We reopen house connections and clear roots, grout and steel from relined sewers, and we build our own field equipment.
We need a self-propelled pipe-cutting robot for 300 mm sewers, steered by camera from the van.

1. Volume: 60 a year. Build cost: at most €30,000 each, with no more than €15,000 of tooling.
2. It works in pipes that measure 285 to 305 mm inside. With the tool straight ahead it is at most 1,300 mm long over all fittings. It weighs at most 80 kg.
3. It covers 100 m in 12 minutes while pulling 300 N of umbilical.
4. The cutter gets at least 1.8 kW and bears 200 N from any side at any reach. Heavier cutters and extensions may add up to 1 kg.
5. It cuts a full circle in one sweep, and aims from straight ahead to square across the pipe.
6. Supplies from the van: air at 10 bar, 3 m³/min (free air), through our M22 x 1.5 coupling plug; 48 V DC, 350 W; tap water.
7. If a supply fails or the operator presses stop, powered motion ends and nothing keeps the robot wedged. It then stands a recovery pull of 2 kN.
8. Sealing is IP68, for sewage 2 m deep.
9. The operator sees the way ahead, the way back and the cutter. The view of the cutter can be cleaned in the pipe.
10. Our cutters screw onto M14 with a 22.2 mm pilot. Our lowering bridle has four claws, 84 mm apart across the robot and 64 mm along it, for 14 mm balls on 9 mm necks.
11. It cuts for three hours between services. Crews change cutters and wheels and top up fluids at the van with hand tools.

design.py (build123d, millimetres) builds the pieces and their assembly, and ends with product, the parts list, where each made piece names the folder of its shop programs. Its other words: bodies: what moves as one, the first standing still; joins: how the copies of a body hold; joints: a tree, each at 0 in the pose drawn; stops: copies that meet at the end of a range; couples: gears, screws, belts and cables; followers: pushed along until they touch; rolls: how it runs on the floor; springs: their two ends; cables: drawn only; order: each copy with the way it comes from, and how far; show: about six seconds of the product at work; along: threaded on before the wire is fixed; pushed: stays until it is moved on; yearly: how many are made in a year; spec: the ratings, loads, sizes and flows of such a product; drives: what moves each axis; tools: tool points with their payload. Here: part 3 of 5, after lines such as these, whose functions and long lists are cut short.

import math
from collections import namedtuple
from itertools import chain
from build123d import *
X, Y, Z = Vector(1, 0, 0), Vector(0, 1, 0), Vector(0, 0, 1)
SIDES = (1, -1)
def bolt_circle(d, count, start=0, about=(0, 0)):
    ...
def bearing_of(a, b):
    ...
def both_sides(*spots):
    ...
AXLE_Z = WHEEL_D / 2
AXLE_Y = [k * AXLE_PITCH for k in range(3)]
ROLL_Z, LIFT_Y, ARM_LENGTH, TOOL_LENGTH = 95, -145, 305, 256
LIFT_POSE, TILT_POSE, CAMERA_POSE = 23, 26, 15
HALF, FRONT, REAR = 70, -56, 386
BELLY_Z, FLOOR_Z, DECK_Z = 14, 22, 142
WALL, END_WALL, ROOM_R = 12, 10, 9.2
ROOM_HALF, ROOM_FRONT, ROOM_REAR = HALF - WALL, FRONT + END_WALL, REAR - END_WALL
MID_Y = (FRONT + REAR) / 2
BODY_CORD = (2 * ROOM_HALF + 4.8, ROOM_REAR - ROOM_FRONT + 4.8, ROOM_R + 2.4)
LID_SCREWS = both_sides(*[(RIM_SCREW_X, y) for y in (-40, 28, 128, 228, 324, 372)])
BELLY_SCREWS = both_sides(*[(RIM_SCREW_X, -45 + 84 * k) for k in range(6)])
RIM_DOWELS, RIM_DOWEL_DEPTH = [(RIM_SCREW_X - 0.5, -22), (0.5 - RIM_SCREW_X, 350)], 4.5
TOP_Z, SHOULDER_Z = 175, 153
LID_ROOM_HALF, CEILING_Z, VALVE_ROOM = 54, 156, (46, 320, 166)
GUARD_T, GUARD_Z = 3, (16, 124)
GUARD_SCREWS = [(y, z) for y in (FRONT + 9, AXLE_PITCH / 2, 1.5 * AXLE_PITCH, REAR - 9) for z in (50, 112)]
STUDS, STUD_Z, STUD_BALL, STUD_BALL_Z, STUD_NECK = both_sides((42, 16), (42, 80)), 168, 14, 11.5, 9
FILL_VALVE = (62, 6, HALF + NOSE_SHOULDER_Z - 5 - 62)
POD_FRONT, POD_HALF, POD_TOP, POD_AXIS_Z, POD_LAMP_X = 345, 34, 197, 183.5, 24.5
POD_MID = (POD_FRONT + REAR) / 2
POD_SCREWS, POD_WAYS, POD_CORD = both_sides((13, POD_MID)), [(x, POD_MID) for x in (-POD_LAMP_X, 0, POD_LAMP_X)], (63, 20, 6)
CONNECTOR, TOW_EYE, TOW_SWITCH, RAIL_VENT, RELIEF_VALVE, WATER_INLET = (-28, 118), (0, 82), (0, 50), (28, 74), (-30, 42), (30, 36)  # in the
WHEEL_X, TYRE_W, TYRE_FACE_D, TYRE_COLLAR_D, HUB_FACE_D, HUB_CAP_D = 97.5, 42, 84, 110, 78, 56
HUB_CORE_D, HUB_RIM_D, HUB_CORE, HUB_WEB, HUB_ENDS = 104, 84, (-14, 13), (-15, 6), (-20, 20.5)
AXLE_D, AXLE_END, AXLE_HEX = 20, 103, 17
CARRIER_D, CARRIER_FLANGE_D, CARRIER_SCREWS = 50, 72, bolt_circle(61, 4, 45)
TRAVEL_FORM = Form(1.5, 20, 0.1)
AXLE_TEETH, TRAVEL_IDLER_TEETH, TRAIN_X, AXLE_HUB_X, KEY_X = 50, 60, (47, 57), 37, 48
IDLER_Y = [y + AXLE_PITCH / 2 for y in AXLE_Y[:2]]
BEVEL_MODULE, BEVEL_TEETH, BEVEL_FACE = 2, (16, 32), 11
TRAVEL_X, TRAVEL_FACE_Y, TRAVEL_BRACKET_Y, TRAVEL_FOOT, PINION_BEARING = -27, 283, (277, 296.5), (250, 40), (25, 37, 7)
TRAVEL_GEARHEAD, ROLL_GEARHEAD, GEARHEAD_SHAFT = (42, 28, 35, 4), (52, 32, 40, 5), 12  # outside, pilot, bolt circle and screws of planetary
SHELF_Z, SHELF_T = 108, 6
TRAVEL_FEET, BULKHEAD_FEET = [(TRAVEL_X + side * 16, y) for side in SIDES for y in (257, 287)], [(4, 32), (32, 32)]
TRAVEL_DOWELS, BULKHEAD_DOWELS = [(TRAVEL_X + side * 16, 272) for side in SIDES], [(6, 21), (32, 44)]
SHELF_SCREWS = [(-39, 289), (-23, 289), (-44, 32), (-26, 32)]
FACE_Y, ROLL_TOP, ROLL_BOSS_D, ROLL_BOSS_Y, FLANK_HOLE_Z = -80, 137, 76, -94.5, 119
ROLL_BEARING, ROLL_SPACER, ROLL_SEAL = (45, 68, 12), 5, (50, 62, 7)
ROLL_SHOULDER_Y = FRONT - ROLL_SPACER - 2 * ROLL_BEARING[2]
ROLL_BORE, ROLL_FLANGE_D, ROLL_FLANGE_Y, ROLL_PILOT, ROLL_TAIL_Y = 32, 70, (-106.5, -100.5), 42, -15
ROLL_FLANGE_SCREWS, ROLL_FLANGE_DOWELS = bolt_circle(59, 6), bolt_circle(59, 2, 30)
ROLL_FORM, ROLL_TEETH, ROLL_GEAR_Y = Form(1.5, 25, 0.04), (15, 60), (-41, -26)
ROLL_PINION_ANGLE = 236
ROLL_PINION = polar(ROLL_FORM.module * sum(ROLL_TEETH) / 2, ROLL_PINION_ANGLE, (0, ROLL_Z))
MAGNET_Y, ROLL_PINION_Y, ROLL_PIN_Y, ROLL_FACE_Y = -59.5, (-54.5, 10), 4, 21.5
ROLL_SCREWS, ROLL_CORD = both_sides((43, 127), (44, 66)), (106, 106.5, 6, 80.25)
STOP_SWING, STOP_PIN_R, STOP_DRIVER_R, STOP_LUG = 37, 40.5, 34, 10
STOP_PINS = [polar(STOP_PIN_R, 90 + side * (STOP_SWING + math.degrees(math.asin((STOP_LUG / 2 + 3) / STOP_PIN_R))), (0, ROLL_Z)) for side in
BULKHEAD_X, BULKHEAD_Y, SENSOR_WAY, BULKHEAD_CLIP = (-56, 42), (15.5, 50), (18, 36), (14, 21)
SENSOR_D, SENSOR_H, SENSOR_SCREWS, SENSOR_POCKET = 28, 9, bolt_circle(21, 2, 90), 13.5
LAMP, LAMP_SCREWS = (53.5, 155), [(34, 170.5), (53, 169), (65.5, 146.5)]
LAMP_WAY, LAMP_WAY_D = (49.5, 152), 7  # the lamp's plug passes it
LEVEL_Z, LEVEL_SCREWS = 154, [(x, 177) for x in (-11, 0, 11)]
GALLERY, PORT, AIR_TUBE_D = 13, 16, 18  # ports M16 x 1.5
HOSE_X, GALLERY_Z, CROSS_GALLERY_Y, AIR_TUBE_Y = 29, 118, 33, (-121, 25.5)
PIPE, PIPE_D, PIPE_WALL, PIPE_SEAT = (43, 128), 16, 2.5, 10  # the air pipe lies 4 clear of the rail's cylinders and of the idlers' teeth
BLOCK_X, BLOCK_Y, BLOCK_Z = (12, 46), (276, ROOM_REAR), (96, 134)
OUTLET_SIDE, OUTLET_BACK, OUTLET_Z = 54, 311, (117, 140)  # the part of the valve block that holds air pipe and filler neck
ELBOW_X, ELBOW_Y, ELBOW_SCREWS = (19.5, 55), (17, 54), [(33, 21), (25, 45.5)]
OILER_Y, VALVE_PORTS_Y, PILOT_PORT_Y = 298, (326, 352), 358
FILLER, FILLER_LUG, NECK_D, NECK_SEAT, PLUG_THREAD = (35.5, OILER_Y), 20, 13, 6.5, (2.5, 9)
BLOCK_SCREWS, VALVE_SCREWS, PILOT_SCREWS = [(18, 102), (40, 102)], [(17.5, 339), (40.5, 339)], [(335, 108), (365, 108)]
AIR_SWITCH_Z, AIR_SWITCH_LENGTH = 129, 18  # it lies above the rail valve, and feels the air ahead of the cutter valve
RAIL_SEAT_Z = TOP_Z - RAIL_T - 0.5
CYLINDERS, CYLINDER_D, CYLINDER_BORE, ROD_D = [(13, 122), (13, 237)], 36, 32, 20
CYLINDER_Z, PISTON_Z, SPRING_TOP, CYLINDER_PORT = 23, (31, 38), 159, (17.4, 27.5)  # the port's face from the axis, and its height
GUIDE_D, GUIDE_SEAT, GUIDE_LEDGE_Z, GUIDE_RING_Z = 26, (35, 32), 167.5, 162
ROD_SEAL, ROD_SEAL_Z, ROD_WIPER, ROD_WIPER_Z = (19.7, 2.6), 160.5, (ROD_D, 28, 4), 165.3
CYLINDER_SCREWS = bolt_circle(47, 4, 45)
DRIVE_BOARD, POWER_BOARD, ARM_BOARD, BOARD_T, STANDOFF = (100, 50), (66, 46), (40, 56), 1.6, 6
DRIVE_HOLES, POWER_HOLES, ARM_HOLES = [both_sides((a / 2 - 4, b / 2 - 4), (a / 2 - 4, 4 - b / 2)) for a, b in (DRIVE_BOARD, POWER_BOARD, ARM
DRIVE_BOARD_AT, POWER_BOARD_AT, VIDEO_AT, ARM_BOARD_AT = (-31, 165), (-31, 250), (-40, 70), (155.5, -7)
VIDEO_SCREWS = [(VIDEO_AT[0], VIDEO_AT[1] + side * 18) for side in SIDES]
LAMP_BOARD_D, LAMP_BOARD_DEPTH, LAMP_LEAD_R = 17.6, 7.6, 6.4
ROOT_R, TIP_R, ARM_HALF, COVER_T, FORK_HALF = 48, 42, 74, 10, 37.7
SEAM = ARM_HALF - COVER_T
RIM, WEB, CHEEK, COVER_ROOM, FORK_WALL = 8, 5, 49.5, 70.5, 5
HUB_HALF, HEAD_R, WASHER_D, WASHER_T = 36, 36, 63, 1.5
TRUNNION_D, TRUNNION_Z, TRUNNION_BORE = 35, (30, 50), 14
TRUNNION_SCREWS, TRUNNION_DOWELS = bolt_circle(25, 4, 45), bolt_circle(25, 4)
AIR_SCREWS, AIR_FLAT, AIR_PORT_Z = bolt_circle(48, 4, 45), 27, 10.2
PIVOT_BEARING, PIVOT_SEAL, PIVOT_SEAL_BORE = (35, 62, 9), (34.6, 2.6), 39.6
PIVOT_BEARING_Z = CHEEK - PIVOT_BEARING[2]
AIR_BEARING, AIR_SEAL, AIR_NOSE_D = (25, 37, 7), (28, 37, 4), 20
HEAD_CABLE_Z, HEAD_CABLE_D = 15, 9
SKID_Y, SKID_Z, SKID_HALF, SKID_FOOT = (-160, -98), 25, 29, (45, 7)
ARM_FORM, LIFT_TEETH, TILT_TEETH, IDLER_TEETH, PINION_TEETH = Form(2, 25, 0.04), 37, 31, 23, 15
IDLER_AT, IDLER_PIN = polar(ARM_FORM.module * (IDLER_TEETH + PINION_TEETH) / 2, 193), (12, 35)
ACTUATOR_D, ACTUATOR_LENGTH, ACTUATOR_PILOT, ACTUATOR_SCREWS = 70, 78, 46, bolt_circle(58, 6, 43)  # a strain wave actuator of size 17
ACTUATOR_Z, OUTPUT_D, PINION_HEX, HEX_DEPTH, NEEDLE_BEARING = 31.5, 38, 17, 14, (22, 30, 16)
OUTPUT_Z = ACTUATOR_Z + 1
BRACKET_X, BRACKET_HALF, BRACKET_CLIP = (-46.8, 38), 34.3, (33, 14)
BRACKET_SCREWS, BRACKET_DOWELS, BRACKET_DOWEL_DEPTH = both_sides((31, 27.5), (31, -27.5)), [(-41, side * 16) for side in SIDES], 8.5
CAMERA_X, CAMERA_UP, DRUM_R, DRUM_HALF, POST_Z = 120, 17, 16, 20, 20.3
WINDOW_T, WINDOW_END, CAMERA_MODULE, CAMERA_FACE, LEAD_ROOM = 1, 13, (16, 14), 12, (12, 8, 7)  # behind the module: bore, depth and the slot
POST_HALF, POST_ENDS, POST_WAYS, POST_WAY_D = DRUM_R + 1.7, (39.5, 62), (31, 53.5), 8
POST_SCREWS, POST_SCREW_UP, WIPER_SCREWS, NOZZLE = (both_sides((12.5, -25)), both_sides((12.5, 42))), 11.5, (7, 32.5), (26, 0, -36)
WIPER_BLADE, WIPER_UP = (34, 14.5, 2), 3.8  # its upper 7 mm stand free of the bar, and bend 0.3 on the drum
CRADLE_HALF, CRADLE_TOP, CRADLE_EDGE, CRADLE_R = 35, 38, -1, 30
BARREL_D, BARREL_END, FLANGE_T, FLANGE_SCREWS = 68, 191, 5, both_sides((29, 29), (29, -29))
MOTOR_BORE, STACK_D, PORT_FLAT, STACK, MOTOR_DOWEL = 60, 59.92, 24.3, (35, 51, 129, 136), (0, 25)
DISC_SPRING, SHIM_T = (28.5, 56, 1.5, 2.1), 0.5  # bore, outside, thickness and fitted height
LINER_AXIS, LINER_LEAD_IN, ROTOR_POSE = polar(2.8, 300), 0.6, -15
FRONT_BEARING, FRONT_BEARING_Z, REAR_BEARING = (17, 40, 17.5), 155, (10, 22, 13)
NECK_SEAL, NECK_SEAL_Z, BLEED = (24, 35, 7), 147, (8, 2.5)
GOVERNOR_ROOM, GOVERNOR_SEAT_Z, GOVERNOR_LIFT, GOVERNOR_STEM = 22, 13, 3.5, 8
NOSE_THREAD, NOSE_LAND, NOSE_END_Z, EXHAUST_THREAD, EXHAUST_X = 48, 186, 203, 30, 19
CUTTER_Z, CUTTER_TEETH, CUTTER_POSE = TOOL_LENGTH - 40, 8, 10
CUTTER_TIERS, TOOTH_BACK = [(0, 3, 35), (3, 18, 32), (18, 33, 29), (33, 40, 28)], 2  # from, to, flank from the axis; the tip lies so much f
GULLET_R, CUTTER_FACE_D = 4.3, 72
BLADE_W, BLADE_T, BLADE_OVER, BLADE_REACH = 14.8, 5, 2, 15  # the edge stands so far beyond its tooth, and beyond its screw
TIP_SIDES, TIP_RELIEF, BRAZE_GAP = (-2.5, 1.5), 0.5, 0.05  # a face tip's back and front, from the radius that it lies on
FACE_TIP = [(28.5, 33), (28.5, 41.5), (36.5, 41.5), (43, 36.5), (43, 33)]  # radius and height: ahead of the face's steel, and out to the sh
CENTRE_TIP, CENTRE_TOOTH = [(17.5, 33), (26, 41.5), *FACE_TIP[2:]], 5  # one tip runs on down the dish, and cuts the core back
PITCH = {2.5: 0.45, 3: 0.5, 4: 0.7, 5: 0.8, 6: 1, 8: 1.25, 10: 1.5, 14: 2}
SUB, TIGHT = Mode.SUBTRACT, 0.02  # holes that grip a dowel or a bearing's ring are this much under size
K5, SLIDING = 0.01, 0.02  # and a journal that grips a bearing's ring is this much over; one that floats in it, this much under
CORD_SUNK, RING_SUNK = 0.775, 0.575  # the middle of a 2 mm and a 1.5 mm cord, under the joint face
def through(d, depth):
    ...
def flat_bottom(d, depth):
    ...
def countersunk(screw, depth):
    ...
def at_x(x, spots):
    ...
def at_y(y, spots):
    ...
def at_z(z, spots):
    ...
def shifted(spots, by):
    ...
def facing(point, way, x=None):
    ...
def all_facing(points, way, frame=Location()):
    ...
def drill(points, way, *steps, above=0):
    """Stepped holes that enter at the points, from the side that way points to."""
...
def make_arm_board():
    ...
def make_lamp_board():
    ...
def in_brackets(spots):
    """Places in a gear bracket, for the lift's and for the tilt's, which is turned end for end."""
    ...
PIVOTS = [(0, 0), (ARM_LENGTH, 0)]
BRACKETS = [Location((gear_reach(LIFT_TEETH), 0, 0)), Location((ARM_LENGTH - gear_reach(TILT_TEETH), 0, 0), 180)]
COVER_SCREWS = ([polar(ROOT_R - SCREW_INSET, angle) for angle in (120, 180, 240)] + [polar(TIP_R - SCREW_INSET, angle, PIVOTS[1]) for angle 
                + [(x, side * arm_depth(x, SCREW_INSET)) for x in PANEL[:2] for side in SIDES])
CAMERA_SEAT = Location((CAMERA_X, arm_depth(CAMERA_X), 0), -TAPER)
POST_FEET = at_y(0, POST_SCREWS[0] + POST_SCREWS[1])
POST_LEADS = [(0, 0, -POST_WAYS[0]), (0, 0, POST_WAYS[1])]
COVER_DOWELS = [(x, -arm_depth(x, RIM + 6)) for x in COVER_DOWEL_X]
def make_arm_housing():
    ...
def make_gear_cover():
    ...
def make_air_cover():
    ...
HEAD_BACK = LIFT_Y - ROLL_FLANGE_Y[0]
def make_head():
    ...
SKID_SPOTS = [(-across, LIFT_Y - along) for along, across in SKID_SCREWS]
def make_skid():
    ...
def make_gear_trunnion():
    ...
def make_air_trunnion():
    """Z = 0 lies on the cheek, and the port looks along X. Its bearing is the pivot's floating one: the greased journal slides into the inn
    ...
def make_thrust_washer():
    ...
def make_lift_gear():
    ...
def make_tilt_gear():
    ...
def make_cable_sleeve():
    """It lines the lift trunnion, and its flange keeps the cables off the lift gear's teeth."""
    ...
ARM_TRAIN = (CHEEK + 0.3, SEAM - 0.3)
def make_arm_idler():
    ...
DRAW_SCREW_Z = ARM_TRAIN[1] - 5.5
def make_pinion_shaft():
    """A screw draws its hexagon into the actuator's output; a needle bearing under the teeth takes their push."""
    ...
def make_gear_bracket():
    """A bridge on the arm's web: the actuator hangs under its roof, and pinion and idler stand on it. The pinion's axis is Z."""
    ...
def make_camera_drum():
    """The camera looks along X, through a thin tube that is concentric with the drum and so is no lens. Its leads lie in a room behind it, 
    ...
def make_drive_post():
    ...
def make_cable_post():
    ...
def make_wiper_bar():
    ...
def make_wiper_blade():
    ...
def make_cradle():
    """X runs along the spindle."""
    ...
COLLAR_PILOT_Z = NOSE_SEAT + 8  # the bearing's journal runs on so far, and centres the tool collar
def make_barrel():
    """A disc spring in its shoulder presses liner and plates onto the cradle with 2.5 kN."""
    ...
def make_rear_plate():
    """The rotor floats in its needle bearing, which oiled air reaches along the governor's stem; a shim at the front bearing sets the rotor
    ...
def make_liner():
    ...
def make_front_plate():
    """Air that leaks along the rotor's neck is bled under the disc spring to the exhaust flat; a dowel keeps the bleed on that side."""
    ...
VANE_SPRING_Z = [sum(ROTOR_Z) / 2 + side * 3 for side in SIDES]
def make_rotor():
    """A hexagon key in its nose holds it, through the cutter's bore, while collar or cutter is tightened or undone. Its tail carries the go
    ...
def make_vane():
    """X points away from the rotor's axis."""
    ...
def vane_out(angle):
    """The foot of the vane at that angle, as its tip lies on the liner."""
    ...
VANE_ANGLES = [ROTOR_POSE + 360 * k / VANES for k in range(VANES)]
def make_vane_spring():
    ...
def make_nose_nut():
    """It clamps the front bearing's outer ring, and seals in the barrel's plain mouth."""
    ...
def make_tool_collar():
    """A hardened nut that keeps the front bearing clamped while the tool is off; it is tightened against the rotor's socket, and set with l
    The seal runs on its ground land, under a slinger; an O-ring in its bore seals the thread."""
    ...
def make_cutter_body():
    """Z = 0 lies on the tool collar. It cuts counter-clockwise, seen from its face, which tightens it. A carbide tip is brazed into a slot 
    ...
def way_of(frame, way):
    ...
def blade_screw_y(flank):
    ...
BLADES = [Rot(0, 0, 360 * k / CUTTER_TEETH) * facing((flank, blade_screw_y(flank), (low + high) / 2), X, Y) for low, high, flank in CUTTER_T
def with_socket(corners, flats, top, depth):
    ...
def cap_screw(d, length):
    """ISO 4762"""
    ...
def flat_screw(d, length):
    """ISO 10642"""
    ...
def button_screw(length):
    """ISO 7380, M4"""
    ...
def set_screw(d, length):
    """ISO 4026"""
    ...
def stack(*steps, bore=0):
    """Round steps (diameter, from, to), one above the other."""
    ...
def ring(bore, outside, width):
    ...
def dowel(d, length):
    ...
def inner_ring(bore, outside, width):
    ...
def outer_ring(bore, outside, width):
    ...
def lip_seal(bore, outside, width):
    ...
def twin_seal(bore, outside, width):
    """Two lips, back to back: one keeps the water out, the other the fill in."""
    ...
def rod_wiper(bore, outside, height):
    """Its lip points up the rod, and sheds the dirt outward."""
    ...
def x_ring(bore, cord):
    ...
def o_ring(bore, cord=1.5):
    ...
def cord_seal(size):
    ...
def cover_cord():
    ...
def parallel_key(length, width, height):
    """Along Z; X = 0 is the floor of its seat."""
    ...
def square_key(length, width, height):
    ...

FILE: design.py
def e_clip():
    """DIN 6799, size 8; it opens toward +X."""
    with BuildPart() as part:
        add(ring(8, 16, 1))
        block((0, 8), (-3.5, 3.5), (0, 1), SUB)
    return part.part


def disc_spring(bore, outside, thick, height):
    with BuildPart() as part:
        turned((bore, 0), (outside, height - thick), (outside, height), (bore, thick))
    return part.part


def unit(*steps, holes=(), hole_d=0, hole_z=0, depth=0, hexagon=None, bore=0):
    """A round unit with holes from the level hole_z down, and a hexagon (across flats, from, to)."""
    with BuildPart() as part:
        add(stack(*steps, bore=bore))
        if holes:
            drill(at_z(hole_z, holes), Z, through(hole_d, depth))
        if hexagon:
            hex_end(hexagon[0], hexagon[1:])
    return part.part


def gearhead_holes(gearhead):
    return bolt_circle(gearhead[2], 4, 45)


def gearmotor(gearhead, length, motor_d, motor_length):
    """Z = 0 is its face; the shaft comes out toward +Z."""
    outside, pilot, _, screw = gearhead
    return unit((motor_d, -length - motor_length, -length), (outside, -length, 0), (pilot, 0, 2), holes=gearhead_holes(gearhead), hole_d=screw, depth=8)


def pinned_shaft(d, zs, pin, pin_z):
    with BuildPart() as part:
        turned((0, zs[0]), (d, zs[0]), (d, zs[1], 0.5), (0, zs[1]))
        drill([(d / 2, 0, pin_z)], X, through(pin, d))
    return part.part


def keyed_shaft():
    """With its key, DIN 6885 A 4 x 4 x 16, and a tapped end."""
    with BuildPart() as part:
        turned((0, 2), (17, 2), (17, 3), (GEARHEAD_SHAFT, 3), (GEARHEAD_SHAFT, 23, 0.5), (0, 23))
        drill([(0, 0, 23)], Z, through(4, 10))
        add(Pos(GEARHEAD_SHAFT / 2 - 2.5, 0, 13) * parallel_key(16, 4, 4))
    return part.part


def flat_shaft(d, zs):
    with BuildPart() as part:
        add(stack((d, *zs)))
        block((d / 2 - 0.5, d), (-d, d), (zs[0] + 2, zs[1]), SUB)
    return part.part


CLIP_EYE = (10, 5)  # beside its screw, and above its seat


def actuator():
    """Z is measured from the middle of the arm."""
    with BuildPart() as part:
        add(stack((ACTUATOR_D, ACTUATOR_Z - ACTUATOR_LENGTH, ACTUATOR_Z), (ACTUATOR_PILOT, ACTUATOR_Z, ACTUATOR_Z + 2)))
        drill([(0, 0, ACTUATOR_Z + 2)], Z, flat_bottom(OUTPUT_D + 0.1, ACTUATOR_Z + 2 - WEB))
        drill(at_z(ACTUATOR_Z, ACTUATOR_SCREWS), Z, through(4, 8))
    return part.part


def actuator_output():
    with BuildPart() as part:
        add(with_socket([(0, WEB), (OUTPUT_D, WEB), (OUTPUT_D, OUTPUT_Z), (0, OUTPUT_Z)], PINION_HEX, OUTPUT_Z, HEX_DEPTH))
        drill([(0, 0, OUTPUT_Z - HEX_DEPTH)], Z, through(5, 11.5))
    return part.part


def cable_clip():
    """Its screw is on Z, and its eye lies along Y."""
    with BuildPart() as part:
        block((-CLIP_EYE[0], 5), (-5, 5), (0, 1))
        with BuildSketch(Plane.XZ):
            with Locations((-CLIP_EYE[0], CLIP_EYE[1])):
                Circle(CLIP_EYE[1] - 0.1)
                Circle(CLIP_EYE[1] - 1.1, mode=SUB)
        extrude(amount=5, both=True)
        drill([(0, 0, 1)], Z, through(4.3, 1))
    return part.part


def bevel_cone(teeth, other):
    """Pitch point, direction of the back cone, tip and root at the teeth's large end, and the share of it that their small end has."""
    r, cone = BEVEL_MODULE * teeth / 2, math.atan(teeth / other)
    pitch, out = Vector(r, 0, -r / math.tan(cone)), Vector(math.cos(cone), 0, math.sin(cone))
    return pitch, out, pitch + out * BEVEL_MODULE, pitch - out * 1.6 * BEVEL_MODULE, 1 - BEVEL_FACE / pitch.length


def bevel_front(teeth, other):
    *_, root, small = bevel_cone(teeth, other)
    return root.Z * small


def bevel_gear(teeth, other, bore, *hub):
    """The apex of its cone is the origin, and it lies toward -Z with a tooth along X; hub lists corners from its back."""
    pitch, out, tip, root, small = bevel_cone(teeth, other)
    gaps = [Plane((pitch - out * pitch.X / out.X) * k, x_dir=out, z_dir=-pitch) * tooth_gap(TRAVEL_FORM._replace(module=BEVEL_MODULE * k), teeth / out.X) for k in (1.02, small - 0.02)]
    with BuildPart() as part:
        turned((bore, hub[0][1]), *hub, (hub[-1][0], root.Z), *[(2 * p.X, p.Z) for p in (root, tip, tip * small, root * small)], (bore, root.Z * small))
        with PolarLocations(0, teeth, 180 / teeth):
            add(Solid.make_loft([gap.outer_wire() for gap in gaps], ruled=True), mode=SUB)
    return part.part


BEVEL_APEX = (TRAVEL_X, AXLE_Y[2], AXLE_Z)
BEVEL_BACK, BEVEL_SCREW_Z = -ROOM_HALF - TRAVEL_X, -25


def bevel_pinion():
    back = TRAVEL_FACE_Y + 3 - AXLE_Y[2]
    with BuildPart() as part:
        add(bevel_gear(*BEVEL_TEETH, GEARHEAD_SHAFT, (PINION_BEARING[0] + K5, back)).rotate(Axis.Z, 180 / BEVEL_TEETH[0]))
        keyway(4, GEARHEAD_SHAFT / 2 + 1.8, (back, 0))
    return part.part


def bevel_wheel():
    with BuildPart() as part:
        add(bevel_gear(*BEVEL_TEETH[::-1], AXLE_D, (26.5, BEVEL_BACK), (26.5, BEVEL_BACK + 1), (34, BEVEL_BACK + 1)))
        keyway(6, AXLE_D / 2 + 2.8, (BEVEL_BACK, 0))
        drill([(0, 17, BEVEL_SCREW_Z)], Y, through(5, 8))
    return part.part

def lock_nut():
    with BuildPart() as part:
        turned((ROLL_BEARING[0], 0), (56, 0), (65, 2.5), (65, 10), (ROLL_BEARING[0], 10))
        with PolarLocations(32.5, 4):
            Box(5, 6, 20, mode=SUB)
    return part.part


def valve(xs, ys, zs, screws, way, d, coil):
    with BuildPart() as part:
        block(xs, ys, zs)
        drill(screws, way, through(d + 0.4, 18))
        with Locations(coil[0]):
            add(stack((coil[1], 0, coil[2])))
    return part.part


VALVE_TOP, PILOT_X = BLOCK_Z[1] + 18, BLOCK_X[0] - 16


def cutter_valve():
    return valve((HOSE_X - 16, HOSE_X + 16), (312, 366), (BLOCK_Z[1], VALVE_TOP), at_z(VALVE_TOP, VALVE_SCREWS), Z, 4, (facing((HOSE_X - 16, 324, VALVE_TOP - 9), -X), 17, 30))


def rail_valve():
    return valve((PILOT_X, BLOCK_X[0]), (330, 370), (100, 124), at_x(PILOT_X, PILOT_SCREWS), -X, 3, (facing((PILOT_X, 350, 112), -X), 17, 22))


OUTLETS = (4.5, 14, 8)  # of a tube fitting: to each side, above the port, and out from it


def push_in_fitting():
    """M5, with two outlets side by side toward Y."""
    aside, height, out = OUTLETS
    with BuildPart() as part:
        add(stack((5, -4, 0), (8, 0, out - 3)))
        with BuildSketch(Plane.XZ.offset(4.2)):
            with Locations((0, out)):
                SlotCenterToCenter(2 * aside, 8.4)
        extrude(amount=-height - 4.2)
    return part.part


def video_driver():
    with BuildPart() as part:
        block((-12, 12), (-22, 22), (0, 2))
        block((-12, 12), (-14, 14), (2, 11))
        drill(at_z(2, shifted(VIDEO_SCREWS, [-a for a in VIDEO_AT])), Z, through(3.4, 2))
    return part.part


def standoff():
    return unit((3, -6, 0), (5.8, 0, STANDOFF), holes=[(0, 0)], hole_d=3, hole_z=STANDOFF, depth=5, hexagon=(5, 0, STANDOFF))


def wall_fitting(*nose):
    """M10 x 1 through the rear wall, with a push-in end inside."""
    return unit((8, -END_WALL - 5, -END_WALL), (10, -END_WALL, 0), (15, 0, 3), *nose, hexagon=(13, 0, 3))


def eye_bolt():
    """DIN 580, M10"""
    with BuildPart() as part:
        turned((0, -17), (10, -17, 1), (10, 0), (25, 0), (25, 4), (20, 8), (0, 8))
        with Locations((0, 0, 22.5)):
            Torus(17.5, 5, rotation=(0, 90, 0))
    return part.part


def socket_plug():
    return with_socket([(0, -5), (PORT, -5), (PORT, 0), (20, 0), (20, 1.5), (0, 1.5)], 8, 1.5, 4)


def fan_nozzle():
    with BuildPart() as part:
        add(unit((5, -7, 0), (9.2, 0, 6), hexagon=(8, 0, 6)))
        block((1.5, 5), (-0.3, 0.3), (3, 6), SUB)  # the fan lies in the plane in which the cutter tilts
    return part.part


def tow_switch():
    with BuildPart() as part:
        add(unit((14, -END_WALL - 16, -END_WALL), (PORT, -END_WALL, 0), (22, 0, 4), (8, 4, 6), hexagon=(19, 0, 4)))
        with Locations((0, 0, 10)):
            Torus(4.5, 1.5, rotation=(0, 90, 0))
    return part.part


def blade(flank):
    """Z = 0 lies on the tooth, and its edge is at +X. Its heel fills the gullet and bears on the tooth behind, which takes the cut."""
    heel = TOOTH_BACK / math.sqrt(2) - blade_screw_y(flank)
    section = rounded_corners([(heel, 0), (BLADE_REACH - 1.5, 0), (BLADE_REACH, BLADE_T), (heel, BLADE_T)], [GULLET_R, 0, 0, 0])
    with BuildPart() as part:
        extrude(Plane.XZ * section, amount=BLADE_W / 2, both=True)
        drill([(0, 0, BLADE_T)], Z, countersunk(4, BLADE_T))
    return part.part


def face_tip(outline):
    """In the cutter's frame, along X. Its edges are relieved toward its back."""
    (back, front), (inner, foot), (outer, _) = TIP_SIDES, outline[0], outline[-1]
    middle = (inner + outer) / 2
    relieved = [(r - TIP_RELIEF * (r - middle) / (outer - middle), z - TIP_RELIEF * (z > foot)) for r, z in outline]
    with BuildPart() as part:
        add(Solid.make_loft([Wire.make_polygon(at_y(y, corners)) for y, corners in ((back, relieved), (front, outline))], ruled=True))
    return part.part


def governor():
    """It turns with the rotor."""
    rim, tail = GOVERNOR_SEAT_Z + GOVERNOR_LIFT, STACK[1] - REAR_BEARING[2]
    with BuildPart() as part:
        add(unit((16, rim, rim + 5), (19, rim + 5, STACK[0] - 1), (GOVERNOR_STEM, STACK[0] - 1, tail), (5, tail, tail + 6.5), hexagon=(14, STACK[0] - 5, STACK[0] - 1)))
        drill([(0, 0, rim)], -Z, flat_bottom(14, 4))
    return part.part


# ================================================================ places
def turn(angle):
    return Rot(0, 0, angle)


def up(z):
    return Pos(0, 0, z)


def train(teeth, angle, pivot, k):
    """How idler and pinion of bracket k stand, when the gear on the pivot stands at angle."""
    idler_at, pinion_at = in_brackets([IDLER_AT])[k], in_brackets([(0, 0)])[k]
    idler_turn = meshing(angle, teeth, bearing_of(pivot, idler_at), IDLER_TEETH)
    pinion_turn = meshing(idler_turn, IDLER_TEETH, bearing_of(idler_at, pinion_at), PINION_TEETH)
    return ARM * Pos(*idler_at) * turn(idler_turn), ARM * Pos(*pinion_at) * turn(pinion_turn)


HERE = [Location()]
AXLES = [facing((0, y, AXLE_Z), X, Y) for y in AXLE_Y]
CARRIERS = [facing((side * HALF, y, AXLE_Z), side * X, Y) for y in AXLE_Y for side in SIDES]
WHEELS = [carrier * up(WHEEL_X - HALF) for carrier in CARRIERS]
IDLER_PINS = [facing((0, y, AXLE_Z), X, -Z) for y in IDLER_Y]
IDLERS = [facing((0, y, AXLE_Z), X, Y) * turn(180 / TRAVEL_IDLER_TEETH) for y in IDLER_Y]
APEX, TRAVEL_MOTOR = facing(BEVEL_APEX, Y, Z), facing((TRAVEL_X, TRAVEL_FACE_Y, AXLE_Z), Y, Z)
PINION_SEAT = facing((TRAVEL_X, TRAVEL_BRACKET_Y[1] - PINION_BEARING[2], AXLE_Z), Y, Z)
ROLL = facing((0, 0, ROLL_Z), Y, Z)
ROLL_DRIVE = facing((ROLL_PINION[0], 0, ROLL_PINION[1]), Y, Z)
ROLL_SPIN = turn(meshing(0, ROLL_TEETH[1], 90 - ROLL_PINION_ANGLE, ROLL_TEETH[0]))
FLIP = Rot(180, 0, 0)
ROLL_MOTOR, ROLL_SENSOR = ROLL_DRIVE * up(ROLL_FACE_Y) * FLIP, facing((ROLL_PINION[0], FRONT - SENSOR_POCKET, ROLL_PINION[1]), Y, X)
ROLL_BEARINGS = [ROLL * up(ROLL_SHOULDER_Y + k * ROLL_BEARING[2]) for k in (0, 1)]
HEAD = facing((0, LIFT_Y, ROLL_Z), -X, -Y)
ARM = HEAD * turn(LIFT_POSE)
TIP = ARM * Pos(ARM_LENGTH, 0, 0)
CRADLE = TIP * turn(TILT_POSE)
MOTOR = CRADLE * facing((0, 0, 0), X, Y)
CUTTER = MOTOR * up(CUTTER_Z) * turn(CUTTER_POSE)
HUBS, FORKS, ARM_BRACKETS = [HEAD, CRADLE], [ARM, TIP], [ARM * bracket for bracket in BRACKETS]
AIR_TRUNNIONS = [fork * facing((0, 0, -CHEEK), -Z, way * X) for fork, way in zip(FORKS, SIDES)]
ARM_IDLERS, PINIONS = zip(train(LIFT_TEETH, -LIFT_POSE, PIVOTS[0], 0), train(TILT_TEETH, TILT_POSE, PIVOTS[1], 1))
CLIPS = [Pos(*BULKHEAD_CLIP, SHELF_Z), ARM_BRACKETS[0] * Pos(*BRACKET_CLIP, CHEEK) * turn(-90)]
POSTS = ARM * CAMERA_SEAT
DRUM_AXIS = POSTS * Pos(0, CAMERA_UP, 0)
DRUM = DRUM_AXIS * turn(CAMERA_POSE)
WIPER = POSTS * facing((-POST_HALF, WIPER_SCREWS[0], 0), -X, Z)
SHELF_TOP = SHELF_Z + SHELF_T
BOARDS = [Pos(*at, SHELF_TOP + STANDOFF) * turn(90) for at in (POWER_BOARD_AT, DRIVE_BOARD_AT)] + [ARM * Pos(*ARM_BOARD_AT, WEB + STANDOFF)]
BOARD_FEET = [board * Pos(*hole) for board, holes in zip(BOARDS, (POWER_HOLES, DRIVE_HOLES, ARM_HOLES)) for hole in holes]
LAMPS = [facing((side * LAMP[0], FACE_Y, LAMP[1]), -Y, (side * (LAMP_WAY[0] - LAMP[0]), 0, LAMP_WAY[1] - LAMP[1])) for side in SIDES]
RAMS = [Pos(*at) * turn(180 * k) for k, at in enumerate(CYLINDERS)]
FITTINGS = [ram * facing((0, *CYLINDER_PORT), Y, -X) for ram in RAMS]
OILER, FILLER_AXIS, PIPE_AXIS = Pos(HOSE_X, OILER_Y), Pos(*FILLER), facing((PIPE[0], 0, PIPE[1]), Y)
BARBS = [trunnion * facing((AIR_FLAT, 0, AIR_PORT_Z), X, Y) for trunnion in AIR_TRUNNIONS]
VANE_SPRINGS = [MOTOR * turn(angle) * facing((-vane_out(angle + 180), 0, z), X) for angle, z in zip(VANE_ANGLES, VANE_SPRING_Z)]
AXLE_BEARING, IDLER_BUSH = (AXLE_D, 42, WALL), (10.04, 12, 10)


def each(frames, *places):
    return [frame * place for frame in frames for place in places]


def on_each(frames, points, way):
    return each(frames, *all_facing(points, way))


def copies(piece, places):
    return [place * piece for place in places]


if __name__ == "__main__":
    assembly = Compound(children=[
        # carriage
        Location() * make_chassis(),  # Chassis-1
        Location() * make_belly_plate(),  # Belly plate-1
        Location() * make_lid(),  # Lid-1
        *copies(cord_seal(BODY_CORD), [Pos(0, MID_Y, FLOOR_Z + CORD_SUNK), Pos(0, MID_Y, DECK_Z - CORD_SUNK)]),  # Body seal
        *copies(dowel(4, 12), [Pos(*at, z) for z in (FLOOR_Z - 4, DECK_Z - 8) for at in RIM_DOWELS]),  # Rim dowel
        *copies(flat_screw(4, 16), all_facing(at_z(BELLY_Z, BELLY_SCREWS), -Z)),  # Belly screw
        *copies(cap_screw(4, 12), all_facing(at_z(DECK_Z + 4.5, LID_SCREWS), Z)),  # Lid screw
        *copies(make_side_guard(), [facing((x, 0, 0), X, Y) for x in (HALF, -HALF - GUARD_T)]),  # Side guard
        *copies(button_screw(10), [facing(at, side * X) for side in SIDES for at in at_x(side * (HALF + GUARD_T), GUARD_SCREWS)]),  # Guard screw
        *copies(make_lifting_stud(), [Pos(*at, STUD_Z) for at in STUDS]),  # Lifting stud
        *copies(o_ring(6), [Pos(*at, STUD_Z - 1.2) for at in STUDS]),  # Stud ring
        facing(FILL_VALVE, SLOPE) * unit((10, -8, 0), (15, 0, 3), (12, 3, 7), (9, 7, 9), hexagon=(13, 0, 3)),  # Fill valve-1
        facing((CONNECTOR[0], REAR, CONNECTOR[1]), Y) * stack((20, -END_WALL - 6, -END_WALL), (24, -END_WALL, 0), (30, 0, 4), (26, 4, 16)),  # Umbilical socket-1
        facing((TOW_EYE[0], REAR, TOW_EYE[1]), Y, X) * eye_bolt(),  # Tow eye-1
        facing((TOW_SWITCH[0], REAR, TOW_SWITCH[1]), Y, X) * tow_switch(),  # Tow switch-1
        facing((RELIEF_VALVE[0], REAR, RELIEF_VALVE[1]), Y) * unit((PORT, -END_WALL, 0), (22, 0, 4), (15, 4, 12), hexagon=(19, 0, 4)),  # Relief valve-1
        facing((RAIL_VENT[0], REAR, RAIL_VENT[1]), Y) * wall_fitting((11, 3, 9)),  # Rail vent-1
        facing((WATER_INLET[0], REAR, WATER_INLET[1]), Y) * wall_fitting((9, 3, 16)),  # Water inlet-1
        Location() * make_pod(),  # Pod-1
        Pos(0, POD_MID, TOP_Z - CORD_SUNK) * cord_seal(POD_CORD),  # Pod seal-1
        *copies(cap_screw(4, 16), all_facing(at_z(VALVE_ROOM[2], POD_SCREWS), -Z)),  # Pod screw
        *copies(stack((13.96, -13, -1.5)), [facing((0, POD_FRONT, POD_AXIS_Z), -Y), facing((0, REAR, POD_AXIS_Z), Y)]),  # Pod camera
        *copies(stack((11.46, -13, -1.5)), all_facing(at_y(POD_FRONT, both_sides((POD_LAMP_X, POD_AXIS_Z))), -Y)),  # Pod lamp
        Location() * make_right_lamp_housing(),  # Right lamp housing-1
        Location() * make_left_lamp_housing(),  # Left lamp housing-1
        *copies(make_lamp_board(), each(LAMPS, up(-LAMP_BOARD_DEPTH))),  # Lamp board
        *copies(stack((19.94, -2.5, -0.5)), LAMPS),  # Lamp window
        *copies(o_ring(LAMP_WAY_D + 1), all_facing(at_y(FRONT - RING_SUNK, both_sides(LAMP_WAY)), Y)),  # Lamp ring
        *copies(cap_screw(3, 25), all_facing(at_y(FACE_Y + 5.5, both_sides(*LAMP_SCREWS) + LEVEL_SCREWS), -Y)),  # Nose screw
        Location() * make_level_housing(),  # Level housing-1
        facing((0, FACE_Y, LEVEL_Z), -Y) * stack((22, -8, -1)),  # Level-1
        # wheels and travel drive
        *copies(make_axle(), AXLES[:2]),  # Axle
        AXLES[2] * make_drive_axle(),  # Drive axle-1
        *copies(parallel_key(16, 6, 6), each(AXLES, Pos(AXLE_D / 2 - 3.5, 0, KEY_X)) + [AXLES[2] * Pos(AXLE_D / 2 - 3.5, 0, -KEY_X)]),  # Axle key
        *copies(make_axle_gear(), AXLES),  # Axle gear
        *copies(set_screw(5, 6), each(AXLES, facing((0, AXLE_D / 2 + 6, AXLE_HUB_X + 5), Y)) + [AXLES[2] * facing((0, AXLE_D / 2 + 6, TRAVEL_X + BEVEL_SCREW_Z), Y)]),  # Gear screw
        *copies(stack((26.5, -ROOM_HALF, 1 - ROOM_HALF), (30, 1 - ROOM_HALF, 8 - ROOM_HALF), bore=AXLE_D), AXLES[:2]),  # Axle collar
        *copies(make_bearing_carrier(), CARRIERS),  # Bearing carrier
        *copies(inner_ring(*AXLE_BEARING), each(CARRIERS, up(-WALL))),  # Axle bearing inner
        *copies(outer_ring(*AXLE_BEARING), each(CARRIERS, up(-WALL))),  # Axle bearing outer
        *copies(twin_seal(AXLE_D, 35, 7), each(CARRIERS, up(0.5))),  # Axle seal
        *copies(o_ring(47.5), each(CARRIERS, up(-6))),  # Carrier ring
        *copies(cap_screw(4, 12), on_each(CARRIERS, at_z(6, CARRIER_SCREWS), Z)),  # Carrier screw
        *copies(make_wheel_hub(), WHEELS),  # Wheel hub
        *copies(make_tyre(), WHEELS),  # Tyre
        *copies(ring(8.4, 24, 2), each(WHEELS, up(HUB_WEB[1]))),  # Wheel washer
        *copies(cap_screw(8, 20), each(WHEELS, up(HUB_WEB[1] + 2))),  # Wheel screw
        *copies(make_hub_cap(), WHEELS),  # Hub cap
        *copies(o_ring(53), each(WHEELS, up(HUB_WEB[1] + 4))),  # Cap ring
        *copies(make_travel_idler(), each(IDLERS, up(TRAIN_X[0]))),  # Travel idler
        *copies(ring(*IDLER_BUSH), each(IDLERS, up(TRAIN_X[0]))),  # Travel idler bush
        *copies(make_idler_pin(), IDLER_PINS),  # Idler pin
        *copies(o_ring(13.5), each(IDLER_PINS, up(PIN_RING_X))),  # Idler ring
        *copies(ring(10.1, 16, 0.8), each(IDLER_PINS, up(CLIP_X + 1.1))),  # Idler shim
        *copies(e_clip(), each(IDLER_PINS, up(CLIP_X))),  # Idler clip
        Location() * make_travel_bracket(),  # Travel bracket-1
        *copies(flat_screw(5, 20), all_facing(at_z(BELLY_Z, TRAVEL_FEET + BULKHEAD_FEET), -Z)),  # Foot screw
        *copies(dowel(5, 18), [Pos(*at, BELLY_Z) for at in TRAVEL_DOWELS + BULKHEAD_DOWELS]),  # Foot dowel
        *copies(o_ring(6), all_facing(at_z(FLOOR_Z + RING_SUNK, TRAVEL_FEET + TRAVEL_DOWELS + BULKHEAD_FEET + BULKHEAD_DOWELS), Z)),  # Foot ring
        TRAVEL_MOTOR * gearmotor(TRAVEL_GEARHEAD, 62, 60, 38),  # Travel motor-1
        TRAVEL_MOTOR * keyed_shaft(),  # Travel motor shaft-1
        *copies(button_screw(10), on_each([TRAVEL_MOTOR], at_z(4, gearhead_holes(TRAVEL_GEARHEAD)), Z)),  # Travel motor screw
        PINION_SEAT * inner_ring(*PINION_BEARING),  # Pinion bearing inner-1
        PINION_SEAT * outer_ring(*PINION_BEARING),  # Pinion bearing outer-1
        APEX * bevel_pinion(),  # Bevel pinion-1
        APEX * up(bevel_front(*BEVEL_TEETH)) * ring(4.3, 15, 1.2),  # Pinion washer-1
        APEX * up(bevel_front(*BEVEL_TEETH) + 1.2) * cap_screw(4, 10),  # Pinion screw-1
        AXLES[2] * up(TRAVEL_X) * bevel_wheel(),  # Bevel wheel-1
        # roll
        Location() * make_roll_housing(),  # Roll housing-1
        facing((0, FRONT - CORD_SUNK, ROLL_CORD[3]), Y, X) * cord_seal(ROLL_CORD),  # Roll housing seal-1
        *copies(cap_screw(6, 20), all_facing(at_y(ROOM_FRONT, ROLL_SCREWS), Y)),  # Roll housing screw
        ROLL * up(ROLL_BOSS_Y + ROLL_SEAL[2]) * FLIP * twin_seal(*ROLL_SEAL),  # Roll seal-1
        *copies(inner_ring(*ROLL_BEARING), ROLL_BEARINGS),  # Roll bearing inner
        *copies(outer_ring(*ROLL_BEARING), ROLL_BEARINGS),  # Roll bearing outer
        ROLL_BEARINGS[1] * up(ROLL_BEARING[2]) * make_inner_spacer(),  # Inner spacer-1
        ROLL_BEARINGS[1] * up(ROLL_BEARING[2]) * make_outer_spacer(),  # Outer spacer-1
        ROLL * make_roll_shaft(),  # Roll shaft-1
        ROLL * Pos(ROLL_BEARING[0] / 2 - 3, 0, sum(ROLL_GEAR_Y) / 2) * square_key(14, 8, 5),  # Roll key-1
        ROLL * make_roll_gear(),  # Roll gear-1
        ROLL * up(ROLL_GEAR_Y[1]) * lock_nut(),  # Lock nut-1
        ROLL * up(ROOM_FRONT + 0.5) * make_stop_ring(),  # Stop ring-1
        ROLL * Pos(-STOP_DRIVER_R, 0, ROOM_FRONT + 0.7) * dowel(5, 16),  # Stop driver-1
        *copies(dowel(6, 24), all_facing(at_y(FRONT - 9.4, STOP_PINS), Y)),  # Stop pin
        Location() * make_roll_bulkhead(),  # Roll bulkhead-1
        ROLL_MOTOR * gearmotor(ROLL_GEARHEAD, 79, 40, 53),  # Roll motor-1
        ROLL_DRIVE * ROLL_SPIN * up(ROLL_FACE_Y) * FLIP * pinned_shaft(GEARHEAD_SHAFT - 0.04, (2, 24), 4 - TIGHT, ROLL_FACE_Y - ROLL_PIN_Y),  # Roll motor shaft-1
        *copies(flat_screw(5, 12), on_each([ROLL_MOTOR], at_z(ROLL_FACE_Y - BULKHEAD_Y[0], gearhead_holes(ROLL_GEARHEAD)), Z)),  # Roll motor screw
        ROLL_DRIVE * ROLL_SPIN * make_roll_pinion(),  # Roll pinion-1
        ROLL_DRIVE * ROLL_SPIN * facing((-10, 0, ROLL_PIN_Y), X) * dowel(4, 20),  # Roll pin-1
        ROLL_DRIVE * up(FRONT) * ring(*IDLER_BUSH),  # Pinion bush-1
        ROLL_DRIVE * make_magnet_holder(),  # Magnet holder-1
        ROLL_DRIVE * up(MAGNET_Y) * stack((6, 0, 3)),  # Sensor magnet-1
        ROLL_SENSOR * unit((SENSOR_D, 0, SENSOR_H), holes=SENSOR_SCREWS, hole_d=3.4, hole_z=SENSOR_H, depth=SENSOR_H),  # Angle sensor-1
        *copies(cap_screw(3, 14), on_each([ROLL_SENSOR], at_z(SENSOR_H, SENSOR_SCREWS), Z)),  # Sensor screw
        HEAD * make_head(),  # Head-1
        HEAD * facing((HEAD_BACK + 3, 0, HEAD_CABLE_Z), X) * ring(HEAD_CABLE_D - 1, HEAD_CABLE_D - 0.04, 28),  # Head sleeve-1
        ROLL * up(ROLL_FLANGE_Y[0] - RING_SUNK) * o_ring(46),  # Head ring-1
        *copies(dowel(5, 14), on_each([ROLL], at_z(ROLL_FLANGE_Y[0] - 8.3, ROLL_FLANGE_DOWELS), Z)),  # Head dowel
        *copies(cap_screw(5, 16), on_each([ROLL], at_z(ROLL_FLANGE_Y[1], ROLL_FLANGE_SCREWS), Z)),  # Head screw
        Location() * make_skid(),  # Skid-1
        *copies(ring(5.3, 10, 1), all_facing(at_z(SKID_Z + 14, SKID_SPOTS), -Z)),  # Skid washer
        *copies(cap_screw(5, 30), all_facing(at_z(SKID_Z + 13, SKID_SPOTS), -Z)),  # Skid screw
        # air supply and pressure rail
        ROLL * make_air_tube(),  # Air tube-1
        *copies(o_ring(15.5), [ROLL * up(z + 1) for z in AIR_TUBE_GROOVES]),  # Air tube ring
        *copies(socket_plug(), all_facing([(BULKHEAD_X[1], CROSS_GALLERY_Y, ROLL_Z), (ELBOW_X[1], CROSS_GALLERY_Y, PIPE[1])], X)),  # Gallery plug
        PIPE_AXIS * make_air_pipe(),  # Air pipe-1
        *copies(o_ring(13.5), [PIPE_AXIS * up(y + 1) for y in PIPE_GROOVES]),  # Pipe ring
        Location() * make_pipe_elbow(),  # Pipe elbow-1
        Pos(HOSE_X, CROSS_GALLERY_Y, SHELF_Z - RING_SUNK) * o_ring(14),  # Elbow ring-1
        *copies(cap_screw(4, 40), all_facing(at_z(OUTLET_Z[1], ELBOW_SCREWS), Z)),  # Elbow screw
        *copies(unit((PORT, -8, 0), (19.4, 0, 5), (13.5, 5, 16), hexagon=(17, 0, 5), bore=11), BARBS),  # Hose barb
        Location() * make_valve_block(),  # Valve block-1
        *copies(cap_screw(5, 20), all_facing(at_y(REAR, BLOCK_SCREWS), Y)),  # Block screw
        *copies(o_ring(6), all_facing(at_y(ROOM_REAR - RING_SUNK, BLOCK_SCREWS), Y)),  # Block ring
        facing((HOSE_X, ROOM_REAR - RING_SUNK, GALLERY_Z), Y) * o_ring(23),  # Inlet ring-1
        facing((HOSE_X, REAR, GALLERY_Z), Y) * unit((22, -END_WALL - 11, 0), (28, 0, 6), (20, 6, 16), hexagon=(25, 0, 6), bore=GALLERY + 1),  # Air inlet-1
        Location() * cutter_valve(),  # Cutter valve-1
        *copies(o_ring(14), [Pos(HOSE_X, y, BLOCK_Z[1] - RING_SUNK) for y in VALVE_PORTS_Y]),  # Port ring
        *copies(cap_screw(4, 25), all_facing(at_z(VALVE_TOP, VALVE_SCREWS), Z)),  # Cutter valve screw
        Location() * rail_valve(),  # Rail valve-1
        facing((BLOCK_X[0], VALVE_PORTS_Y[1], AIR_SWITCH_Z), -X) * unit((5, -4, 0), (9.2, 0, 3), (9, 3, AIR_SWITCH_LENGTH), hexagon=(8, 0, 3)),  # Air switch-1
        facing((BLOCK_X[0] + RING_SUNK, PILOT_PORT_Y, GALLERY_Z), X) * o_ring(4),  # Pilot ring-1
        *copies(cap_screw(3, 20), all_facing(at_x(PILOT_X, PILOT_SCREWS), -X)),  # Rail valve screw
        OILER * up(BLOCK_Z[0]) * make_oil_bowl(),  # Oil bowl-1
        OILER * up(BLOCK_Z[0] + 1.25) * o_ring(27.5),  # Bowl ring-1
        FILLER_AXIS * make_filler_neck(),  # Filler neck-1
        *copies(o_ring(10.5), [FILLER_AXIS * up(z + 1) for z in NECK_GROOVES]),  # Neck ring
        FILLER_AXIS * up(RAIL_SEAT_Z) * make_oil_plug(),  # Oil plug-1
        FILLER_AXIS * up(RAIL_SEAT_Z - 1.25) * o_ring(13.5),  # Oiler ring-1
        FILLER_AXIS * up(RAIL_SEAT_Z) * stack((4, -122, -12)),  # Wick-1
        *copies(make_rail_cylinder(), RAMS),  # Rail cylinder
        *copies(cap_screw(4, 12), on_each(RAMS, at_z(CEILING_Z - 4, CYLINDER_SCREWS), -Z)),  # Cylinder screw
        *copies(push_in_fitting(), FITTINGS),  # Tube fitting
        *copies(make_rail_piston(), RAMS),  # Rail piston
        *copies(o_ring(27.5, 2.5), each(RAMS, up(PISTON_Z[0] + 4.1))),  # Piston ring
        *copies(make_rail_spring(), each(RAMS, up(PISTON_Z[1]))),  # Rail spring
        *copies(make_rail_guide(), RAMS),  # Rail guide
        *copies(o_ring(32.5), each(RAMS, up(GUIDE_RING_Z + 1))),  # Guide ring
        *copies(x_ring(*ROD_SEAL), each(RAMS, up(ROD_SEAL_Z))),  # Rod seal
        *copies(rod_wiper(*ROD_WIPER), each(RAMS, up(ROD_WIPER_Z))),  # Rod wiper
        Location() * make_pressure_rail(),  # Pressure rail-1
        *copies(flat_screw(5, 16), each(RAMS, up(TOP_Z))),  # Rail screw
        # boards
        up(SHELF_Z) * make_board_carrier(),  # Board carrier-1
        *copies(cap_screw(4, 14), all_facing(at_z(SHELF_TOP, SHELF_SCREWS), Z)),  # Shelf screw
        BOARDS[0] * make_power_board(),  # Power board-1
        BOARDS[1] * make_drive_board(),  # Drive board-1
        BOARDS[2] * make_arm_board(),  # Arm board-1
        *copies(standoff(), each(BOARD_FEET, up(-STANDOFF))),  # Standoff
        *copies(cap_screw(3, 6), each(BOARD_FEET, up(BOARD_T))),  # Board screw
        *copies(cap_screw(3, 8), all_facing(at_z(SHELF_TOP + 2, VIDEO_SCREWS), Z)),  # Video screw

        Pos(*VIDEO_AT, SHELF_TOP) * video_driver(),  # Video driver-1
        *copies(cable_clip(), CLIPS),  # Cable clip
        *copies(cap_screw(4, 8), each(CLIPS, up(1))),  # Clip screw
        # arm
        ARM * make_arm_housing(),  # Arm housing-1
        ARM * make_gear_cover(),  # Gear cover-1
        ARM * make_air_cover(),  # Air cover-1
        *copies(cover_cord(), [ARM * up(side * (SEAM + RING_SUNK)) for side in SIDES]),  # Cover seal
        *copies(cap_screw(3, 16), [ARM * facing(at, side * Z) for side in SIDES for at in at_z(side * (ARM_HALF - 3.3), COVER_SCREWS)]),  # Cover screw
        *copies(dowel(6, 20), [ARM * Pos(*at, SEAM - 13) for at in COVER_DOWELS]),  # Cover dowel
        *copies(make_thrust_washer(), each(FORKS, up(HUB_HALF + 0.1), up(0.1 - FORK_HALF))),  # Thrust washer
        *copies(make_gear_trunnion(), HUBS),  # Gear trunnion
        *copies(o_ring(32.5), each(HUBS, up(TRUNNION_Z[0] + 3)) + each(AIR_TRUNNIONS, up(-5))),  # Trunnion ring
        *copies(dowel(5, 40), on_each(HUBS, at_z(TRUNNION_Z[0] - 7.8, TRUNNION_DOWELS), Z)),  # Trunnion dowel
        *copies(cap_screw(5, 40), on_each(HUBS, at_z(SEAM - 5.5, TRUNNION_SCREWS), Z)),  # Trunnion screw
        *copies(inner_ring(*PIVOT_BEARING), each(FORKS, up(PIVOT_BEARING_Z))),  # Pivot bearing inner
        *copies(outer_ring(*PIVOT_BEARING), each(FORKS, up(PIVOT_BEARING_Z))),  # Pivot bearing outer
        *copies(x_ring(*PIVOT_SEAL), each(FORKS, up(FORK_HALF))),  # Pivot seal
        *copies(make_air_trunnion(), AIR_TRUNNIONS),  # Air trunnion
        *copies(o_ring(17.5), each(AIR_TRUNNIONS, up(HUB_HALF - CHEEK - 17.5))),  # Swivel ring
        *copies(cap_screw(4, 20), on_each(AIR_TRUNNIONS, at_z(13, AIR_SCREWS), Z)),  # Air trunnion screw
        *copies(inner_ring(*AIR_BEARING), each(HUBS, up(AIR_SEAL[2] + 1 - HUB_HALF))),  # Swivel bearing inner
        *copies(outer_ring(*AIR_BEARING), each(HUBS, up(AIR_SEAL[2] + 1 - HUB_HALF))),  # Swivel bearing outer
        *copies(lip_seal(*AIR_SEAL), each(HUBS, up(AIR_SEAL[2] - HUB_HALF) * FLIP) + [MOTOR * up(NOSE_END_Z - 5)]),  # Shaft seal
        HEAD * make_cable_sleeve(),  # Cable sleeve-1
        HEAD * make_lift_gear(),  # Lift gear-1
        CRADLE * make_tilt_gear(),  # Tilt gear-1
        *copies(make_arm_idler(), each(ARM_IDLERS, up(ARM_TRAIN[0]))),  # Arm idler
        *copies(ring(IDLER_PIN[0] + 0.02, IDLER_PIN[0] + 2, 12), each(ARM_IDLERS, up(ARM_TRAIN[0] + 1))),  # Arm idler bush
        *copies(dowel(*IDLER_PIN), each(ARM_IDLERS, up(CHEEK - 14.5))),  # Arm idler pin
        *copies(make_gear_bracket(), ARM_BRACKETS),  # Gear bracket
        *copies(dowel(5, 18), on_each(ARM_BRACKETS, at_z(0.3 - WEB, BRACKET_DOWELS), Z)),  # Bracket dowel
        *copies(cap_screw(5, 20), on_each(ARM_BRACKETS, at_z(-WEB, BRACKET_SCREWS), -Z)),  # Bracket screw
        *copies(ring(NEEDLE_BEARING[0] + 0.02, *NEEDLE_BEARING[1:]), each(ARM_BRACKETS, up(CHEEK - NEEDLE_BEARING[2]))),  # Needle bearing
        *copies(actuator(), ARM_BRACKETS),  # Arm motor
        *copies(actuator_output(), PINIONS),  # Arm motor shaft
        *copies(cap_screw(4, 20), on_each(ARM_BRACKETS, at_z(CHEEK - 4.5, ACTUATOR_SCREWS), Z)),  # Arm motor screw
        *copies(make_pinion_shaft(), PINIONS),  # Pinion shaft
        *copies(cap_screw(5, 50), each(PINIONS, up(DRAW_SCREW_Z))),  # Draw screw
        # working camera
        POSTS * make_drive_post(),  # Drive post-1
        POSTS * make_cable_post(),  # Cable post-1
        *copies(cap_screw(3, 16), on_each([POSTS], [(x, POST_SCREW_UP, z) for x, _, z in POST_FEET], Y)),  # Post screw
        *copies(o_ring(POST_WAY_D + 1), each(on_each([POSTS], POST_LEADS, Y), up(RING_SUNK))),  # Post ring
        *copies(ring(POST_WAY_D - 1, POST_WAY_D - 0.04, 11), each(on_each([POSTS], POST_LEADS, Y), up(-RIM))),  # Lead sleeve
        POSTS * facing(NOZZLE, Y, X) * fan_nozzle(),  # Nozzle-1
        DRUM * make_camera_drum(),  # Camera drum-1
        *copies(o_ring(7.5), [DRUM * up(side * (DRUM_HALF + 4)) for side in SIDES]),  # Drum ring
        DRUM * facing((CAMERA_FACE, 0, 0), X) * stack((CAMERA_MODULE[0] - 0.04, -CAMERA_MODULE[1], 0)),  # Work camera-1
        DRUM * up(-DRUM_HALF) * ring(2 * (DRUM_R - WINDOW_T), 2 * DRUM_R, DRUM_HALF + WINDOW_END),  # Drum window-1
        DRUM * facing((-6, 0, DRUM_HALF - 4), -X) * set_screw(3, 5),  # Drum screw-1
        DRUM * facing((5 - DRUM_R, 0, DRUM_HALF - 4), -X) * stack((4.6, 0, 4)),  # Drum plug-1
        DRUM_AXIS * up(POST_Z + 8.2) * stack((11.96, 0, 22)),  # Camera motor-1
        DRUM * up(POST_Z + 8.2) * Rot(0, 180, 0) * flat_shaft(3, (0, 14.5)),  # Camera motor shaft-1
        DRUM_AXIS * up(POST_ENDS[1] - 3.5) * stack((11.96, 0, 3.5)),  # Post plug-1
        WIPER * make_wiper_bar(),  # Wiper bar-1
        POSTS * facing((WIPER_BLADE[2] - POST_HALF, WIPER_UP + WIPER_BLADE[1] / 2, 0), -X, Z) * make_wiper_blade(),  # Wiper blade-1
        *copies(cap_screw(3, 6), on_each([WIPER], at_z(1.5, both_sides((WIPER_SCREWS[1], 0))), Z)),  # Wiper screw
        # air motor and cutter
        CRADLE * make_cradle(),  # Cradle-1
        CRADLE * facing((EXHAUST_X, CRADLE_HALF, 0), Y) * unit((EXHAUST_THREAD, -7, 0), holes=bolt_circle(18, 6), hole_d=7, depth=7),  # Exhaust valve-1
        MOTOR * Pos(*MOTOR_DOWEL, STACK[0] - 5) * dowel(3, 26),  # Motor dowel-1
        MOTOR * make_rear_plate(),  # Rear plate-1
        MOTOR * up(STACK[1] - REAR_BEARING[2]) * inner_ring(*REAR_BEARING),  # Rear bearing inner-1
        MOTOR * up(STACK[1] - REAR_BEARING[2]) * outer_ring(*REAR_BEARING),  # Rear bearing outer-1
        MOTOR * turn(ROTOR_POSE) * make_rotor(),  # Rotor-1
        MOTOR * governor(),  # Governor-1
        *copies(make_vane(), [MOTOR * turn(angle) * Pos(vane_out(angle), 0, 0) for angle in VANE_ANGLES]),  # Vane
        *copies(make_vane_spring(), VANE_SPRINGS),  # Vane spring
        MOTOR * make_liner(),  # Liner-1
        MOTOR * make_front_plate(),  # Front plate-1
        MOTOR * Pos(*MOTOR_DOWEL, STACK[3] - 12.5) * dowel(3, 12),  # Plate dowel-1
        MOTOR * up(STACK[3]) * disc_spring(*DISC_SPRING),  # Disc spring-1
        MOTOR * up(FRONT_BEARING_Z - SHIM_T) * ring(FRONT_BEARING[0] + 0.05, 24, SHIM_T),  # Rotor shim-1
        MOTOR * up(CRADLE_TOP - RING_SUNK) * o_ring(63),  # Barrel ring-1
        MOTOR * make_barrel(),  # Barrel-1
        *copies(flat_screw(4, 16), on_each([MOTOR], at_z(CRADLE_TOP + FLANGE_T, FLANGE_SCREWS), Z)),  # Barrel screw
        MOTOR * up(NECK_SEAL_Z + NECK_SEAL[2]) * FLIP * lip_seal(*NECK_SEAL),  # Neck seal-1
        MOTOR * up(FRONT_BEARING_Z) * inner_ring(*FRONT_BEARING),  # Front bearing inner-1
        MOTOR * up(FRONT_BEARING_Z) * outer_ring(*FRONT_BEARING),  # Front bearing outer-1
        MOTOR * make_nose_nut(),  # Nose nut-1
        MOTOR * up(NOSE_LAND + 2.5) * o_ring(46.5),  # Nose ring-1
        MOTOR * make_tool_collar(),  # Tool collar-1
        MOTOR * up(COLLAR_PILOT_Z + 1.9) * o_ring(11, 2.5),  # Collar ring-1
        CUTTER * make_cutter_body(),  # Cutter body-1
        *copies(blade(CUTTER_TIERS[1][2]), each([CUTTER], *BLADES[:CUTTER_TEETH])),  # Blade
        *copies(blade(CUTTER_TIERS[2][2]), each([CUTTER], *BLADES[CUTTER_TEETH:])),  # Short blade
        *copies(flat_screw(4, 12), each(each([CUTTER], *BLADES), up(BLADE_T))),  # Blade screw
        *copies(face_tip(FACE_TIP), [CUTTER * turn(360 * k / CUTTER_TEETH) for k in range(CUTTER_TEETH) if k != CENTRE_TOOTH]),  # Face tip
        CUTTER * turn(360 * CENTRE_TOOTH / CUTTER_TEETH) * face_tip(CENTRE_TIP),  # Centre tip-1
    ])


# ================================================================ product
def of(name, count=1, batch=0):
    """The names of count copies; batch 1 gives the next count, and so on."""
    return [f"{name}-{batch * count + k + 1}" for k in range(count)]


def nth(k, *names):
    return [f"{name}-{k + 1}" for name in names]


def one(*names):
    return nth(0, *names)


def made(material, finish, *names):
    return {name: {"folder": name.lower().replace(" ", "_"), "material": material, "finish": finish} for name in names}


def bought(what, *names, **more):
    return {name: {"bought": what, **more} for name in names}


def screws(what, *names):
    return bought(f"{what} with locking patch", *names, finish="stainless steel")


def thread(male, d, start, end, pitch=None):
    return {"male": male, "d": d, "pitch": pitch or PITCH[d], "from": start, "to": end}


def axial(male, d, zs, pitch=None):
    return thread(male, d, (0, 0, zs[0]), (0, 0, zs[1]), pitch)


def face_threads(d, spots, z=0):
    return [thread(False, d, (*at, z), (*at, z - 8)) for at in spots]


def tied(kind, *pairs):
    return [[a, b, kind] for a, b in pairs]


def put(names, way=None, travel=0, **more):
    return {"put": names, **({"from": way, "travel": travel} if way else {}), **more}


def in_turn(names, way, travel):
    return [put([name], way, travel) for name in names]


def stretched(*names):
    return put(list(names), in_place="opened")


def group(name, *steps):
    return {"group": name, "steps": list(steps)}


def hinge(name, on, frame, span=None, moves=None, pose=0):
    return {"name": name, "type": "hinge", "on": on, "moves": moves or name, "at": frame.position, "axis": way_of(frame, Z), **({"range": [a - pose for a in span]} if span else {})}


def geared(follows, drive, ratio, *between):
    return {"follows": follows, "drive": drive, "ratio": ratio, "between": between}


STEEL, STAINLESS, ALUMINIUM = {"material": "steel", "finish": "steel"}, {"material": "stainless steel 304", "finish": "stainless steel"}, {"material": "aluminium", "finish": "aluminium"}
BRASS, BRONZE, NBR = {"material": "brass", "finish": "chrome"}, {"material": "phosphor bronze", "finish": "bronze"}, {"material": "rubber NBR", "finish": "black rubber"}
CASED, GLASS = {"material": "steel", "finish": "black paint"}, {"material": "glass", "finish": "clear"}
CARBIDE = {"material": "tungsten carbide", "finish": "stainless steel"}
TRAVEL_MOTOR_IS = "brushless gear motor 48 V 150 W with driver and Hall sensors, planetary 75:1, keyed shaft"
ROLL_MOTOR_IS = "gear motor 48 V 60 W with holding brake, 52 mm planetary 353:1, 30 N m, slip clutch at 39 N m, cross-drilled shaft"
ARM_MOTOR_IS = "strain wave actuator size 17, 100:1, 48 V 60 W, 50 N m, 70 N m peak, with brake, absolute encoder and bus driver"
CAMERA_MOTOR_IS = "servo gear motor 12 V 1 W with bus driver and encoder, 12 mm, 1000:1"

PIECES = {
    **made("stainless steel 304", "stainless steel", "Chassis", "Belly plate", "Lid", "Pressure rail", "Lifting stud", "Axle", "Drive axle", "Bearing carrier", "Idler pin", "Roll housing", "Roll shaft", "Inner spacer",
           "Outer spacer", "Wheel hub", "Hub cap", "Travel bracket", "Air tube", "Air pipe", "Filler neck", "Oil plug", "Vane spring", "Gear trunnion", "Air trunnion", "Wiper bar", "Nose nut"),
    **made("stainless steel 304", "blackened steel", "Head"),
    **made("stainless steel 304", "chrome", "Rail piston"),
